**Hand-over note: synthesis laboratory visit**

The customer makes air-sensitive compounds. They need a reaction tube with its own high vacuum valve and ground socket, to degas, react and store 100 mL of liquid away from air. Expect 1,000 a year. It sits at the upper end of the middle price range: they pay for tightness, not for looks.

**Contents**
- 100 mL in view, with at least 15 mL to spare below the valve.
- Shut, the liquid meets no grease and no rubber. Solvents: water, ethanol, toluene.
- A 5 mm dosing tube must reach the liquid in a straight line.

**Vacuum**
- Pumped to 10⁻⁵ mbar, then shut and stored at room temperature. Never above atmospheric pressure.
- The valve must bleed gently, so that liquid doesn't bump, and open to at least the area of a 4 mm bore.

**Fits**
- Their manifold's cones point straight down: NS 24/29 and 24/40, 24.0 mm at the wide end, taper 1:10 on the diameter. Both must seat. They use joint clips.
- Joints are pushed on and pulled off with up to 20 N.
- Cold and hot baths have wells 40 mm across and 170 mm deep. The whole 100 mL must lie inside.
- At most 350 mm tall in any valve position, 120 mm wide and 200 g empty. They weigh it filled on a 320 g balance.

**Handling**
- Gloved hands: 35 mm clear between whatever the hand works and the joint, at most 0.3 N m to turn and 30 N to pull.
- Comes apart without tools for filling and washing.

**Temperature**
- The vessel sees −196 °C to 180 °C; the valve stays out of the bath.
- Everything is sterilised at 121 °C now and then, taken apart if need be.

---

Heights are from the vessel's bottom, with the tube upright.

## What the brief loads

- Vacuum: 1 bar from outside. On a 13 mm valve bore it pulls inwards with π × 6.5² × 0.1 = 13 N.
- Hand: 0.3 N m at the valve, 30 N of pull.
- Joint: 20 N along an axis that stands well off the vessel.
- Heat: the vessel takes the bath, the valve only room temperature and 121 °C.

## Decisions

**1. The valve stands on the axis and the joint goes on a side arm.** The dosing tube needs a straight way in. With the valve in the side arm, the vessel's top would need a stopper of its own, which is a second greaseless seal to keep tight. On the axis, one opening serves for filling, washing and pumping.

**2. A screw piston, not a stopcock.** A greased stopcock is ruled out. One with a plastic key goes from shut to fully open in a quarter turn, which is poor for bleeding vacuum into a liquid. A screw of 3 mm pitch opens slowly. Its lead angle is about 3°, well below the friction angle, so it stays where it is left.

**3. A 34 mm vessel.** The bath well sets both limits.
- A 30 mm tube with 2 mm walls holds 100 mL only at a depth of 195 mm, against 170 mm.
- A 38 mm tube leaves 1 mm of bath around it.
- At 34 mm the gap is 3 mm and the liquid stands at 17 + (100 − 7.1)/0.707 = 148 mm. Up to the seat the vessel holds 7 + 120 + 4 = 131 mL.

Borosilicate glass 3.3 stands the temperatures and solvents and shows the contents. The wall is 2 mm. Vacuum needs little of that (0.1 × 17/2 = 0.85 MPa); the rest is for knocks. A 3 mm wall would add about 37 g and break the mass limit.

**4. PTFE on glass, along a very narrow band.** No rubber may touch the liquid, so the piston's own cone seals. Finger torque must bed it in. With friction of 0.2 at thread and shoulder, 250 N mm gives 250/3.5 = 71 N, and about 50 N after ring drag.
- Spread over the whole cone (61 mm²), that is 0.8 MPa, too little to bed PTFE.
- The band is only 0.2 mm high, 4.0 mm² seen along the axis, so it gets about 13 MPa. Below it the piston's cone is blunter than the seat and stays clear.

**5. Two O-rings shut out the room's air above the port.** They are FKM, since EPDM swells in toluene. A 2 mm cord in 1.75 mm of room is squeezed by 12.5% and fills 69% of its groove. Both rings sit above the side port even when shut, so they never cross its edge. The bore is precision tube, left unground and smooth enough to run dry.

**6. The gas path is sized from the throat.** The throat is 6 mm, to pass the 5 mm dosing tube: 28 mm². The piston's lower shank is 11 mm in the 13 mm bore, which leaves a ring of 38 mm². The arm is about 9 mm inside at its narrowest.

**7. The arm reaches 72.5 mm out and turns up.** The cones point down, so the socket faces up. From knob to socket bead there are 72.5 − 15 − 15 = 42.5 mm for fingers and a joint clip. The arm starts slim, because its port must fit the side of an 18 mm barrel, and widens into the 25.4 mm socket shank. Without a brace the root would bear 20 N × 63.5 mm / 198 mm³ = 6.4 MPa, and a tenth more at the fillet passes the 7 MPa usually allowed in this glass.

So a 6 mm glass rod runs under the arm, from the throat; sealed on higher up, it could warp the bore where the O-rings slide. Its line passes 17 mm from the root's centre. By its stiffness it takes about 60 N, which leaves 1270 − 60 × 17 = 250 N mm at the root: about 2 MPa, with the pull along the arm. The most loaded place is now where the rod meets the arm: 20 N × 39.5 mm / 166 mm³ = 4.8 MPa, or 5.2 MPa with the same tenth.

**8. The socket is ground to NS 24/29, with a wider bore beyond.** The 24/40 cone then passes 11 mm further without touching and seats on the same taper.

**9. The cap is two mouldings.** The piston's neck turns in the end wall of a threaded sleeve, held by a clip, so the piston slides without spinning on its seat. The clip sits above that wall, and a one-piece cap would have to stay open there and collect spills. So a closed knob snaps over the sleeve and also shuts the clip in. Both are polypropylene, which bears 121 °C and ethanol.

If the rings stick to three times their drag, unscrewing pulls with 13 + 60 = 73 N. On half of the piston's 35 mm² clip ledge that is about 4 MPa.

**10. The valve can follow its own wear.** When shut, 12 mm of thread is engaged, 2 mm is left below, and the sleeve's ceiling is 3.5 mm off the glass rim. The seat, not the rim, is the stop.

## Making 1,000 a year

- **Glass body:** vessel, barrel and arm, each worked from its own tube on a glass lathe, then sealed together, braced with the rod and annealed. The flame rounds the rod's two seals. This asks for even walls wherever possible, rounded corners and a coarse round thread. The throat, with 6 mm of glass around it, is the exception and needs slow annealing.
- **Socket:** tooled, annealed and ground as a short straight blank. Grinding it on the finished tube would mean holding a lopsided piece 300 mm long. Its 14 mm shank keeps the sealing flame off the taper.
- **Piston:** turned from ground PTFE rod at the guide's 12.8 mm. Band and ring grooves are cut in one holding, so they run true.
- **Sleeve and knob:** injection-moulded. Eight keys and a thread on each sleeve would be slow to machine. The sleeve needs an unscrewing core; the knob pulls straight.
- **Bought:** two O-rings 9.5 × 2 in FKM; one DIN 6799 clip, size 6, in stainless spring steel.

## Putting it together

1. Fuse the ground socket to the arm, anneal, wash and gauge the bore.
2. Roll the upper O-ring, then the lower, onto the piston from its nose end.
3. Put the sleeve over the piston's neck and push the clip in from the side.
4. Press the knob over the sleeve until it snaps.
5. Push the plug into the barrel until the threads meet, then screw it down.
6. Leak-test open and shut. Back the nose off its seat for packing.

## Check against the brief

| Target | Verdict |
|---|---|
| 100 mL plus 15 mL | Met: 131 mL |
| No grease or rubber on the liquid when shut | Met: glass and PTFE only, which bear all three solvents |
| 5 mm dosing tube | Met: 6 mm throat, straight |
| 10⁻⁵ mbar, tight in storage | To be tested, once a spring follows the piston's shrinkage, see below |
| Never above atmospheric pressure | Not secured by the tube, which has no relief: the solvents boil at 78 to 111 °C, so it must be heated open to a manifold that has one, which the customer has to confirm |
| Gentle bleeding | To be tested; 3 mm of lift a turn |
| Area of a 4 mm bore (12.6 mm²) | Met: 28 mm² after two turns |
| 24/29 and 24/40 cones | Met by the taper and relief |
| Joint clips | To be tried on the 30 mm bead |
| 20 N on the joint | To be tested; by calculation 5.2 MPa with the brace, against the 7 MPa usually allowed in this glass |
| Bath well | Met: 34 mm wide, liquid to 148 mm |
| 350 mm tall | Met: 307 mm shut, 316 mm as the thread lets go |
| 120 mm wide | Met: 104.5 mm |
| 200 g | Met by calculation: 149 g of glass, 20 g of PTFE and about 9 g of other parts make 178 g, or 193 g if the glass comes out a tenth heavier |
| 320 g balance, filled | Missed until there is a stand, see below; by calculation 278 g with 100 mL of water without it |
| 35 mm finger room | Met: 42.5 mm |
| 0.3 N m | To be tested; sized for 0.25 N m to shut |
| 30 N pull | About 20 N estimated, to be tested |
| No tools | Met: four turns and a pull |
| −196 to 180 °C | Within the glass's range, sudden dips to be tested; missed for freezing a full 100 mL, see below |
| 121 °C | Met by the materials, with the plug taken out |
| Price | Not costed |

**Limits and open points**
- PTFE shrinks far more than glass and no spring follows it. Shutting shortens the piston by about 60 × 73/(129 × 500) = 0.07 mm, and it shrinks by about 0.009 mm per kelvin. Cooling the shut valve by about 8 K may thus unload the seat, so it is tightened at its storage temperature. A cool night could still loosen it: the piston's shoulder needs a spring washer under the sleeve's end wall, which isn't in the model yet.
- Closing harder than 0.3 N m widens the band, which then needs more torque to seal. A piston spoilt in this way must be replaced, so spares have to be on offer.
- There is no upper stop: after four turns only the O-rings hold the plug. The instructions must limit opening to two and a half.
- With the valve open, vapour reaches the lower O-ring.
- The arm is no handle: 100 N sideways on the socket, against which the brace helps little, would put about 39 MPa on its root (32 MPa of bending, with 17 MPa of shear from the twist), so the instructions say to hold the tube by its vessel.
- A charge to be frozen should fill the tube at most halfway. For the full 100 mL the bath needs a slow lift, so that the charge freezes from the bottom up and thaws from the top down; its speed must be found before release, on full tubes behind a shield, and degassing will take longer.
- The tube cannot stand by itself. Before release it needs a light stand for bench and balance, tested for tipping with a full tube; it may weigh 27 g (320 − 278, less 15 g in case the glass comes out a tenth heavier). Its foot must suit the balance's pan, whose size the customer has to give. The model still lacks the stand.

design.py (build123d, millimetres) builds the pieces and their assembly, and ends with product, the parts list, where each made piece names the folder of its shop programs. Its other words: bodies: what moves as one, the first standing still; joins: how the copies of a body hold; joints: a tree, each at 0 in the pose drawn; after: joints that move first; holds_by: the pair that keeps a setting, or hand, or load; stops: copies that meet at the end of a range; couples: gears, screws, belts and cables; order: each copy with the way it comes from, and how far; show: about six seconds of the product at work; stands: false if it is held, hung or bolted down; comes_out: pulls right out; yearly: how many are made in a year; spec: the ratings, loads, sizes and flows of such a product.

FILE: design.py
"""Reaction tube, 100 mL, with a high vacuum piston valve and a side arm that ends in a ground socket."""
from math import cos, radians, sin, tan

from build123d import *


# Vessel and valve barrel; heights are from the vessel's bottom
VESSEL_R, WALL = 17, 2
SHOULDER_Z, NECK_Z = 187.5, 195
BARREL_R, BORE_R = 9, 6.5  # precision-bore tube; bore and seat keep their fire-bright skin
THROAT_R, THROAT_Z, FLARE_Z = 3, 203.5, 199
SEAT_Z, SEAT_ANGLE = 216.5, 30  # where the piston's shank lands, and half the cone's angle
RIM_Z = 286
FUNNEL_R, FUNNEL_H = 7.3, 2  # leads the O-rings into the bore
THREAD_R, PITCH, ENGAGED = 10, 3, 12  # round thread, right hand, and its length in the sleeve when shut
RESERVE = 2  # thread left below the sleeve's, to follow the seat band as it beds in
THREAD_Z = RIM_Z - ENGAGED - RESERVE

# Socket NS 24/29: taper 1 in 10 on the diameter, ground from mouth to waist, beaded for a clip
SOCKET_X, SOCKET_Z = 72.5, 278  # its axis, and the taper's small end
MOUTH_R, TAPER, TAPER_L, MOUTH_LEAD = 12, 1 / 10, 29, 0.5
SHANK_R, SHANK_L, WAIST_R = 12.7, 14, 12.4
CUP_R, BEAD_R, BEAD_H = 13.8, 15, 3
RELIEF_R, RUN_OUT = 10.9, 2  # the bore widens below the taper, so that the longer NS 24/40 cone seats too

# Side arm: x, z, heading and outside radius of each section
PORT_Z = 227
ARM = [(0, PORT_Z, 0, 7.2), (12, 227.2, 4, 6.9), (24, 228.6, 9, 6.5), (37, 231.2, 14, 6.5), (48, 234.5, 20, 6.6),
       (58, 239, 31, 7.1), (66, 245.5, 52, 8.6), (70.8, 254, 72, 11.1), (72.3, 260, 85, 12.4),
       (SOCKET_X, SOCKET_Z - SHANK_L, 90, SHANK_R)]
ARM_FILLET = 2
# Brace: a glass rod from inside the throat's thick wall up into the arm's underside, where the passage trims its end
BRACE_R, BRACE_L = 3, 52
BRACE_X, BRACE_Z, BRACE_ANGLE = 6, 204, 36

# Knob, a closed shell; heights are from its skirt's rim
KNOB_Z, KNOB_H = 267.5, 36.5
SKIRT_R, TOP_R, TOP_ROUND = 15, 12.5, 1
FLUTES, FIRST_FLUTE, FLUTE_R, FLUTE_DEPTHS = 8, 12, 5, (0.6, 0.2)
POCKET_MOUTH = (0, 14, 5)  # between the ribs: height, outer radius, width
POCKET_END = (22, 12.3, 4.6)
POCKET_ROUND = 0.3
SIDE_WALL, TOP_WALL, FIT = 1.5, 1.8, 0.05  # the ribs stand FIT off the sleeve
KEEPER_R, KEEPER_T, KEEPER_DRAFT = 6.5, 0.8, 0.15  # a ring under the top lands on the sleeve and shuts the clip in
TOP_H = KNOB_H - TOP_WALL

# Threaded sleeve inside the knob, which takes the piston's push and pull; heights as for the knob
SLEEVE_R, SLEEVE_LIP, ENTRY_R = 12, 0.5, 10.5
SLEEVE_TOP_R, CEILING_H, SLEEVE_H, HOLE_R = 11.75, 22, 25, 4.75
BARB, BARB_H, BARB_L = 0.4, 4, 3  # snaps behind the knob's ribs; sloped both ways, to strip from the mould
KEY = [(2, 12.75, 4.65), (BARB_H, 12.8, 4.75), (16, 12.4, 4.5)]  # one in each pocket carries the torque
ENTRY_H = RIM_Z - ENGAGED - KNOB_Z

# Piston; heights are from the seat
GUIDE_R, STEM_R, STEP_H = 6.4, 5.5, 16.5
BAND_H = 0.2  # the band that seals: so narrow that finger torque beds the PTFE onto the glass
NOSE_R, NOSE_H, TIP_R, TIP_H, TIP_ROUND = 3.3, -2.7, 1.8, -7, 1.5
RING_BORE, CORD, RING_HEIGHTS = 9.5, 2, (31, 37)
GROOVE_R, GROOVE_W, EDGE_BREAK = 4.75, 2.6, 0.15  # squeezes the cord by 12.5 % and is 69 % full
NECK_R, HEAD_H, HEAD_LEAD, END_PLAY = 4.5, 3, 0.5, 0.3  # the neck turns in the sleeve's hole
CLIP_D, CLIP_OUTSIDE, CLIP_T, CLIP_GAP, CLIP_GROOVE_W = 6, 12, 0.7, 5.26, 0.75  # E-clip DIN 6799
THRUST_H = KNOB_Z + CEILING_H - SEAT_Z
CLIP_H = KNOB_Z + SLEEVE_H + END_PLAY - SEAT_Z
PISTON_H = CLIP_H + CLIP_GROOVE_W + HEAD_H

# Degrees of the knob: wide open, with the seat band above the port's lower lip, and off the thread
OPEN, RELEASE = 900, 360 * ENGAGED / PITCH
PLUG_OUT = RIM_Z - SEAT_Z - TIP_H  # lift from the seat at which the nose leaves the barrel


def seat(r):
    """The point of the seat's cone at radius r."""
    return r, SEAT_Z + (r - STEM_R) / tan(radians(SEAT_ANGLE))


def taper(z):
    """The point of the socket's taper at z above its small end."""
    return MOUTH_R - (TAPER_L - z) * TAPER / 2, z


# Half sections: (r, z), or (r, z, radius) at a rounded corner
TUBE_OUTSIDE = [(VESSEL_R, SHOULDER_Z, 12), (BARREL_R, NECK_Z, 6), (BARREL_R, THREAD_Z - 1.5, 2),
                (THREAD_R, THREAD_Z), (THREAD_R, RIM_Z, 1)]
VESSEL_INSIDE = [(VESSEL_R - WALL, SHOULDER_Z - 1, 10), (BARREL_R - WALL, NECK_Z - 1, 8),
                 (BARREL_R - WALL, FLARE_Z, 3), (THROAT_R, THROAT_Z, 3)]
VALVE_INSIDE = [(*seat(THROAT_R), 2), (*seat(BORE_R), 2), (BORE_R, RIM_Z - FUNNEL_H, 2), (FUNNEL_R, RIM_Z)]
SOCKET_OUTSIDE = [(SHANK_R, -SHANK_L), (SHANK_R, -0.5, 1.5), (WAIST_R, 0.5, 2),
                  (CUP_R, TAPER_L - BEAD_H - 0.5, 0.8), (BEAD_R, TAPER_L - BEAD_H + 0.4, 1.2), (BEAD_R, TAPER_L, 1.5)]
SHANK_INSIDE = [(SHANK_R - WALL, -SHANK_L), (RELIEF_R, -RUN_OUT, 2)]
SOCKET_INSIDE = [taper(0), taper(TAPER_L - MOUTH_LEAD), (MOUTH_R + MOUTH_LEAD, TAPER_L)]
NOSE_END = [(NOSE_R, NOSE_H), (STEM_R - BAND_H * tan(radians(SEAT_ANGLE)), -BAND_H), (STEM_R, 0),
            (STEM_R, STEP_H - 1), (GUIDE_R, STEP_H)]
HEAD_END = [(GUIDE_R, THRUST_H), (NECK_R, THRUST_H), (NECK_R, PISTON_H - HEAD_LEAD), (NECK_R - HEAD_LEAD, PISTON_H)]
PISTON = [(TIP_R, TIP_H, TIP_ROUND), *NOSE_END, *HEAD_END]
SLEEVE_WALL = [(SLEEVE_R, BARB_H - BARB), (SLEEVE_R + BARB, BARB_H), (SLEEVE_R, BARB_H + BARB_L)]
SLEEVE_OUTSIDE = [(SLEEVE_R - 0.05, -SLEEVE_LIP), *SLEEVE_WALL, (SLEEVE_TOP_R, SLEEVE_H, 0.4)]
SLEEVE_INSIDE = [(ENTRY_R, -SLEEVE_LIP), (ENTRY_R - 0.1, ENTRY_H - 0.5), (THREAD_R, ENTRY_H), (THREAD_R, CEILING_H, 1),
                 (HOLE_R + 0.1, CEILING_H), (HOLE_R, CEILING_H + 0.1), (HOLE_R, SLEEVE_H)]
KNOB_OUTSIDE = [(SKIRT_R, 0), (TOP_R, KNOB_H, TOP_ROUND)]
KNOB_INSIDE = [(SLEEVE_R + 2 * FIT, 0), *[(r + FIT, height) for r, height in SLEEVE_WALL], (SLEEVE_TOP_R + FIT, SLEEVE_H),
               (TOP_R - SIDE_WALL, TOP_H, 1), (KEEPER_R + KEEPER_T + KEEPER_DRAFT, TOP_H, 0.5), (KEEPER_R + KEEPER_T, SLEEVE_H),
               (KEEPER_R, SLEEVE_H), (KEEPER_R - KEEPER_DRAFT, TOP_H, 0.5)]


def half_section(corners):
    """The face in the XZ plane between the axis and a line of corners."""
    with BuildSketch(Plane.XZ) as section:
        Polygon((0, corners[0][1]), *[corner[:2] for corner in corners], (0, corners[-1][1]), align=None)
        for r, z, radius in (corner for corner in corners if len(corner) == 3):
            fillet(section.vertices().sort_by_distance((r, z, 0))[0], radius)
    return section.sketch


def arm_sections(inset):
    """The circles along the side arm, inset from its outside."""
    return [Plane((x, 0, z), (0, 1, 0), (cos(radians(a)), 0, sin(radians(a)))) * Face(Wire.make_circle(r - inset))
            for x, z, a, r in ARM]


def make_glass_body():
    """Vessel, valve barrel, side arm and its brace, fused into one."""
    hanging = (Align.CENTER, Align.CENTER, Align.MAX)
    with BuildPart() as body:
        revolve(half_section([(VESSEL_R, VESSEL_R), *TUBE_OUTSIDE]), Axis.Z)
        with Locations((0, 0, VESSEL_R)):
            Sphere(VESSEL_R, arc_size2=0, align=hanging)
        loft(arm_sections(0))
        fillet(body.edges(Select.NEW), ARM_FILLET)
        brace = Plane((BRACE_X, 0, BRACE_Z), (0, 1, 0), (cos(radians(BRACE_ANGLE)), 0, sin(radians(BRACE_ANGLE))))
        with Locations(brace.location):
            Cylinder(BRACE_R, BRACE_L, align=(Align.CENTER, Align.CENTER, Align.MIN))
        # The passage, from the vessel through the seat and the port to the socket
        revolve(half_section([(VESSEL_R - WALL, VESSEL_R), *VESSEL_INSIDE, *VALVE_INSIDE]), Axis.Z, mode=Mode.SUBTRACT)
        with Locations((0, 0, VESSEL_R)):
            Sphere(VESSEL_R - WALL, arc_size2=0, align=hanging, mode=Mode.SUBTRACT)
        loft(arm_sections(WALL), mode=Mode.SUBTRACT)
        fillet(body.edges(Select.NEW).filter_by_position(Axis.X, 0, BARREL_R), ARM_FILLET)
    return body.part


def make_socket():
    with BuildPart() as socket:
        revolve(half_section(SOCKET_OUTSIDE), Axis.Z)
        revolve(half_section([*SHANK_INSIDE, *SOCKET_INSIDE]), Axis.Z, mode=Mode.SUBTRACT)
    return socket.part


def make_piston():
    with BuildPart() as piston:
        revolve(half_section(PISTON), Axis.Z)
        for height in RING_HEIGHTS:
            with BuildSketch(Plane.XY.offset(height)):
                Circle(BORE_R)
                Circle(GROOVE_R, mode=Mode.SUBTRACT)
            extrude(amount=GROOVE_W / 2, both=True, mode=Mode.SUBTRACT)
            chamfer(piston.edges(Select.LAST).filter_by(GeomType.CIRCLE).group_by(SortBy.RADIUS)[-1], EDGE_BREAK)
        with BuildSketch(Plane.XY.offset(CLIP_H)):
            Circle(BORE_R)
            Circle(CLIP_D / 2, mode=Mode.SUBTRACT)
        extrude(amount=CLIP_GROOVE_W, mode=Mode.SUBTRACT)
    return piston.part


def make_o_ring():
    """At its free size; fitted, it is squeezed between its groove and the bore."""
    with BuildPart() as ring:
        Torus((RING_BORE + CORD) / 2, CORD / 2)
    return ring.part


def make_clip():
    with BuildPart() as clip:
        with BuildSketch():
            Circle(CLIP_OUTSIDE / 2)
            Circle(CLIP_D / 2, mode=Mode.SUBTRACT)
            Rectangle(CLIP_OUTSIDE, CLIP_GAP, align=(Align.MIN, Align.CENTER), mode=Mode.SUBTRACT)
        extrude(amount=CLIP_T)
    return clip.part


def splines(sections):
    """A ring of tapered bars, one between each two flutes: the knob's pockets, or the sleeve's keys."""
    with BuildPart() as bar:
        for height, outer, width in sections:
            with BuildSketch(Plane.XY.offset(height)) as outline:
                Circle(outer)
                Circle(ENTRY_R, mode=Mode.SUBTRACT)
                Rectangle(SKIRT_R, width, align=(Align.MIN, Align.CENTER), mode=Mode.INTERSECT)
                fillet(outline.vertices().filter_by(lambda corner: abs(corner.Y) > width / 4).group_by(Axis.X)[-1], POCKET_ROUND)
        loft(ruled=True)
    return [Rot(Z=FIRST_FLUTE + 360 * (i + 0.5) / FLUTES) * bar.part for i in range(FLUTES)]


def make_knob_sleeve():
    keys = splines(KEY)
    with BuildPart() as sleeve:
        revolve(half_section(SLEEVE_OUTSIDE), Axis.Z)
        add(keys)
        revolve(half_section(SLEEVE_INSIDE), Axis.Z, mode=Mode.SUBTRACT)
    return sleeve.part


def make_knob():
    pockets = splines([POCKET_MOUTH, POCKET_END])
    with BuildPart() as flute:
        for height, r, depth in zip((0, KNOB_H), (SKIRT_R, TOP_R), FLUTE_DEPTHS):
            with BuildSketch(Plane.XY.offset(height)), Locations((r - depth + FLUTE_R, 0)):
                Circle(FLUTE_R)
        loft()
    with BuildPart() as knob:
        revolve(half_section(KNOB_OUTSIDE), Axis.Z)
        with PolarLocations(0, FLUTES, FIRST_FLUTE):
            add(flute.part, mode=Mode.SUBTRACT)
        revolve(half_section(KNOB_INSIDE), Axis.Z, mode=Mode.SUBTRACT)
        add(pockets, mode=Mode.SUBTRACT)
    return knob.part


if __name__ == "__main__":
    o_ring = make_o_ring()
    assembly = Compound(children=[
        Location((0, 0, 0)) * make_glass_body(),  # Glass body-1
        Location((SOCKET_X, 0, SOCKET_Z)) * make_socket(),  # Socket-1
        Location((0, 0, SEAT_Z)) * make_piston(),  # Piston-1
        *[Location((0, 0, SEAT_Z + height)) * o_ring for height in RING_HEIGHTS],  # O-ring
        Location((0, 0, KNOB_Z)) * make_knob_sleeve(),  # Knob sleeve-1
        Location((0, 0, SEAT_Z + CLIP_H)) * make_clip(),  # Retaining clip-1
        Location((0, 0, KNOB_Z)) * make_knob(),  # Knob-1
    ])

UP, DOWN = [0, 0, 1], [0, 0, -1]
GLASS_THREAD = {"male": True, "d": 2 * THREAD_R, "pitch": PITCH, "from": [0, 0, THREAD_Z], "to": [0, 0, RIM_Z]}
SLEEVE_THREAD = {"male": False, "d": 2 * THREAD_R, "pitch": PITCH, "from": [0, 0, ENTRY_H], "to": [0, 0, CEILING_H - 1]}
RINGS = [["O-ring-1", "Glass body-1"], ["O-ring-2", "Glass body-1"]]
AT_KNOB = {"grip": "Knob-1", "at": [0, 0, KNOB_Z + KNOB_H / 2], "hold": "Glass body-1", "source": "worked"}
TURN_KNOB = {**AT_KNOB, "joint": "valve", "by": [["Piston-1", "Glass body-1"], *RINGS]}
SLIDE_PLUG = {**AT_KNOB, "joint": "plug", "by": RINGS}
AT_SOCKET = {"mate": "NS 24/29 cone", "grip": "Socket-1", "at": [SOCKET_X, 0, SOCKET_Z + TAPER_L / 2],
             "hold": "manifold", "by": ["grease"], "source": "worked"}
# Newtons along the plug's way out: each dry ring drags until it leaves the bore
RING_DRAG, PLUG_WEIGHT = 10, 0.3
UPPER_OUT, LOWER_OUT = (RIM_Z - SEAT_Z - height for height in reversed(RING_HEIGHTS))
DRAG = [[ENGAGED, 2 * RING_DRAG], [UPPER_OUT - FUNNEL_H, 2 * RING_DRAG], [UPPER_OUT, RING_DRAG], [LOWER_OUT - FUNNEL_H, RING_DRAG],
        [LOWER_OUT, PLUG_WEIGHT], [PLUG_OUT, PLUG_WEIGHT]]
# Newton millimetres at the knob: the seat loads over its last degrees, and each reversal first takes up the end play
RUNNING, IDLE, SEATING, LOST = 60, 5, 20, 360 * END_PLAY / PITCH
OFF_SEAT = [[0, 150], [SEATING, IDLE], [SEATING + LOST, IDLE], [2 * SEATING + LOST, RUNNING]]
ON_SEAT = [[SEATING, RUNNING], [0, 250]]

product = {
    "name": "Reaction tube with high vacuum valve, 100 mL",
    "yearly": 1000,
    "pieces": {
        "Glass body": {"folder": "glass_body", "material": "borosilicate glass 3.3", "finish": "clear", "threads": [GLASS_THREAD]},
        "Socket": {"folder": "socket", "material": "borosilicate glass 3.3", "finish": "clear"},
        "Piston": {"folder": "piston", "material": "PTFE", "finish": "white plastic"},
        "Knob": {"folder": "knob", "material": "PP", "finish": "#0a68a0 plastic"},
        "Knob sleeve": {"folder": "knob_sleeve", "material": "PP", "finish": "#0a68a0 plastic", "threads": [SLEEVE_THREAD]},
        "O-ring": {"bought": f"ORING {RING_BORE}x{CORD}", "material": "rubber FKM", "finish": "black rubber"},
        "Retaining clip": {"bought": f"DIN6799 {CLIP_D}", "material": "stainless spring steel 301", "finish": "stainless steel"},
    },
    "bodies": {"glass": ["Glass body-1", "Socket-1"], "knob": ["Knob sleeve-1", "Knob-1"],
               "piston": ["Piston-1", "Retaining clip-1"], "rings": ["O-ring-1", "O-ring-2"]},
    "joints": [
        {"name": "valve", "type": "screw", "on": "glass", "moves": "knob", "at": [0, 0, RIM_Z], "axis": UP,
         "pitch": PITCH, "range": [0, RELEASE], "comes_out": True},
        # The piston turns in the sleeve, and floats between its own shoulder and the clip
        {"name": "swivel", "type": "turn-slide", "on": "knob", "moves": "piston", "at": [0, 0, KNOB_Z + CEILING_H], "axis": UP,
         "range": {"slide": [-END_PLAY, 0]}, "after": {"valve": OPEN}},
        # The plug slides in the bore on its squeezed rings: the thread lifts it as far as ENGAGED, the hand pulls it from there
        {"name": "plug", "type": "slide", "on": "glass", "moves": "rings", "at": [0, 0, RIM_Z], "axis": UP,
         "range": [0, PLUG_OUT], "comes_out": True, "holds_by": RINGS[0]},
    ],
    "couples": [{"follows": "plug", "drive": "valve", "ratio": PITCH / 360, "between": ["O-ring-1", "Piston-1"]}],
    "joins": [["Socket-1", "Glass body-1", "weld"], ["Knob-1", "Knob sleeve-1", "snap"], ["Retaining clip-1", "Piston-1", "snap"]],
    "stops": [{"joint": "valve", "at": 0, "between": ["Piston-1", "Glass body-1"]}],
    "order": [
        {"put": ["Glass body-1"]},
        {"put": ["Socket-1"], "from": UP, "travel": 20},
        {"group": "plug", "steps": [
            {"put": ["Piston-1"]},
            {"put": ["O-ring-2"], "from": DOWN, "travel": 50},
            {"put": ["O-ring-1"], "from": DOWN, "travel": 45},
            {"put": ["Knob sleeve-1"], "from": UP, "travel": 40},
            {"put": ["Retaining clip-1"], "from": [-1, 0, 0], "travel": 20},
            {"put": ["Knob-1"], "from": UP, "travel": 40}]},
        # Pushed in until the threads meet, then screwed down the rest of the way
        {"put": ["@plug"], "from": UP, "travel": PLUG_OUT + 5},
    ],
    # The rings keep the piston from turning with the knob
    "show": [{"move": {"valve": OPEN, "swivel.turn": -OPEN, "swivel.slide": -END_PLAY}, "seconds": 3},
             {"move": {"valve": 0, "swivel.turn": 0, "swivel.slide": 0}, "seconds": 3}],
    "stands": False,  # held in the hand or in a clamp
    "spec": {
        "mates": [["Socket-1", "NS 24/29 socket"]],
        "wetted": ["Glass body-1", "Socket-1", "Piston-1", "O-ring-1"],
        "meets": ["water", "ethanol", "toluene", "autoclave"],
        # What the plug's materials bear. It is autoclaved out of the barrel. Solid PTFE shrinks off its seat as it cools,
        # so the valve is tightened at the temperature at which it is kept; only the vessel goes into a cold or hot bath
        "range_c": [-20, 121],
        # Rated for full vacuum and for no overpressure: each 1 bar below acts from outside
        "bar": 1,
        "loads": [{"in": "Glass body-1", "bar": 1}, {"joint": "valve", "newton_metres": 0.3}],
        # Round the piston the passage is a ring, larger in area than this bore
        "flows": [{"of": "argon", "bar": 1, "in": [SOCKET_X, 0, SOCKET_Z + TAPER_L - 2], "out": [0, 0, SHOULDER_Z],
                   "open": {"valve": OPEN}, "shut": {"valve": 0}, "bore": 4}],
        "acts": [
            {"act": "unscrew plug", **TURN_KNOB, "from": 0, "to": RELEASE, "curve": [*OFF_SEAT, [RELEASE, RUNNING]]},
            {"act": "pull plug out", **SLIDE_PLUG, "from": ENGAGED, "to": PLUG_OUT, "curve": DRAG},
            {"act": "push plug in", **SLIDE_PLUG, "from": PLUG_OUT, "to": ENGAGED, "curve": DRAG[::-1]},
            {"act": "screw plug in", **TURN_KNOB, "from": RELEASE, "to": 0, "curve": [[RELEASE, RUNNING], *ON_SEAT]},
            # The empty tube is lifted into a clamp, which is no mating face
            {"act": "lift", "mate": "clamp", "grip": "Glass body-1", "at": [0, 0, SHOULDER_Z - 2 * VESSEL_R], "from": 0, "to": 100,
             "by": ["weight"], "curve": [[0, 1.75], [100, 1.75]], "source": "worked"},
            {"act": "ground joint on", **AT_SOCKET, "from": TAPER_L, "to": 0, "curve": [[TAPER_L, 1.8], [2, 2], [0, 12]]},
            {"act": "open valve", **TURN_KNOB, "from": 0, "to": OPEN, "curve": [*OFF_SEAT, [OPEN, RUNNING]]},
            {"act": "shut valve", **TURN_KNOB, "from": OPEN, "to": 0,
             "curve": [[OPEN, IDLE], [OPEN - LOST, IDLE], [OPEN - LOST - SEATING, RUNNING], *ON_SEAT]},
            {"act": "ground joint off", **AT_SOCKET, "from": 0, "to": TAPER_L, "curve": [[0, 15], [1, 2], [TAPER_L, 0]]},
        ],
    },
}
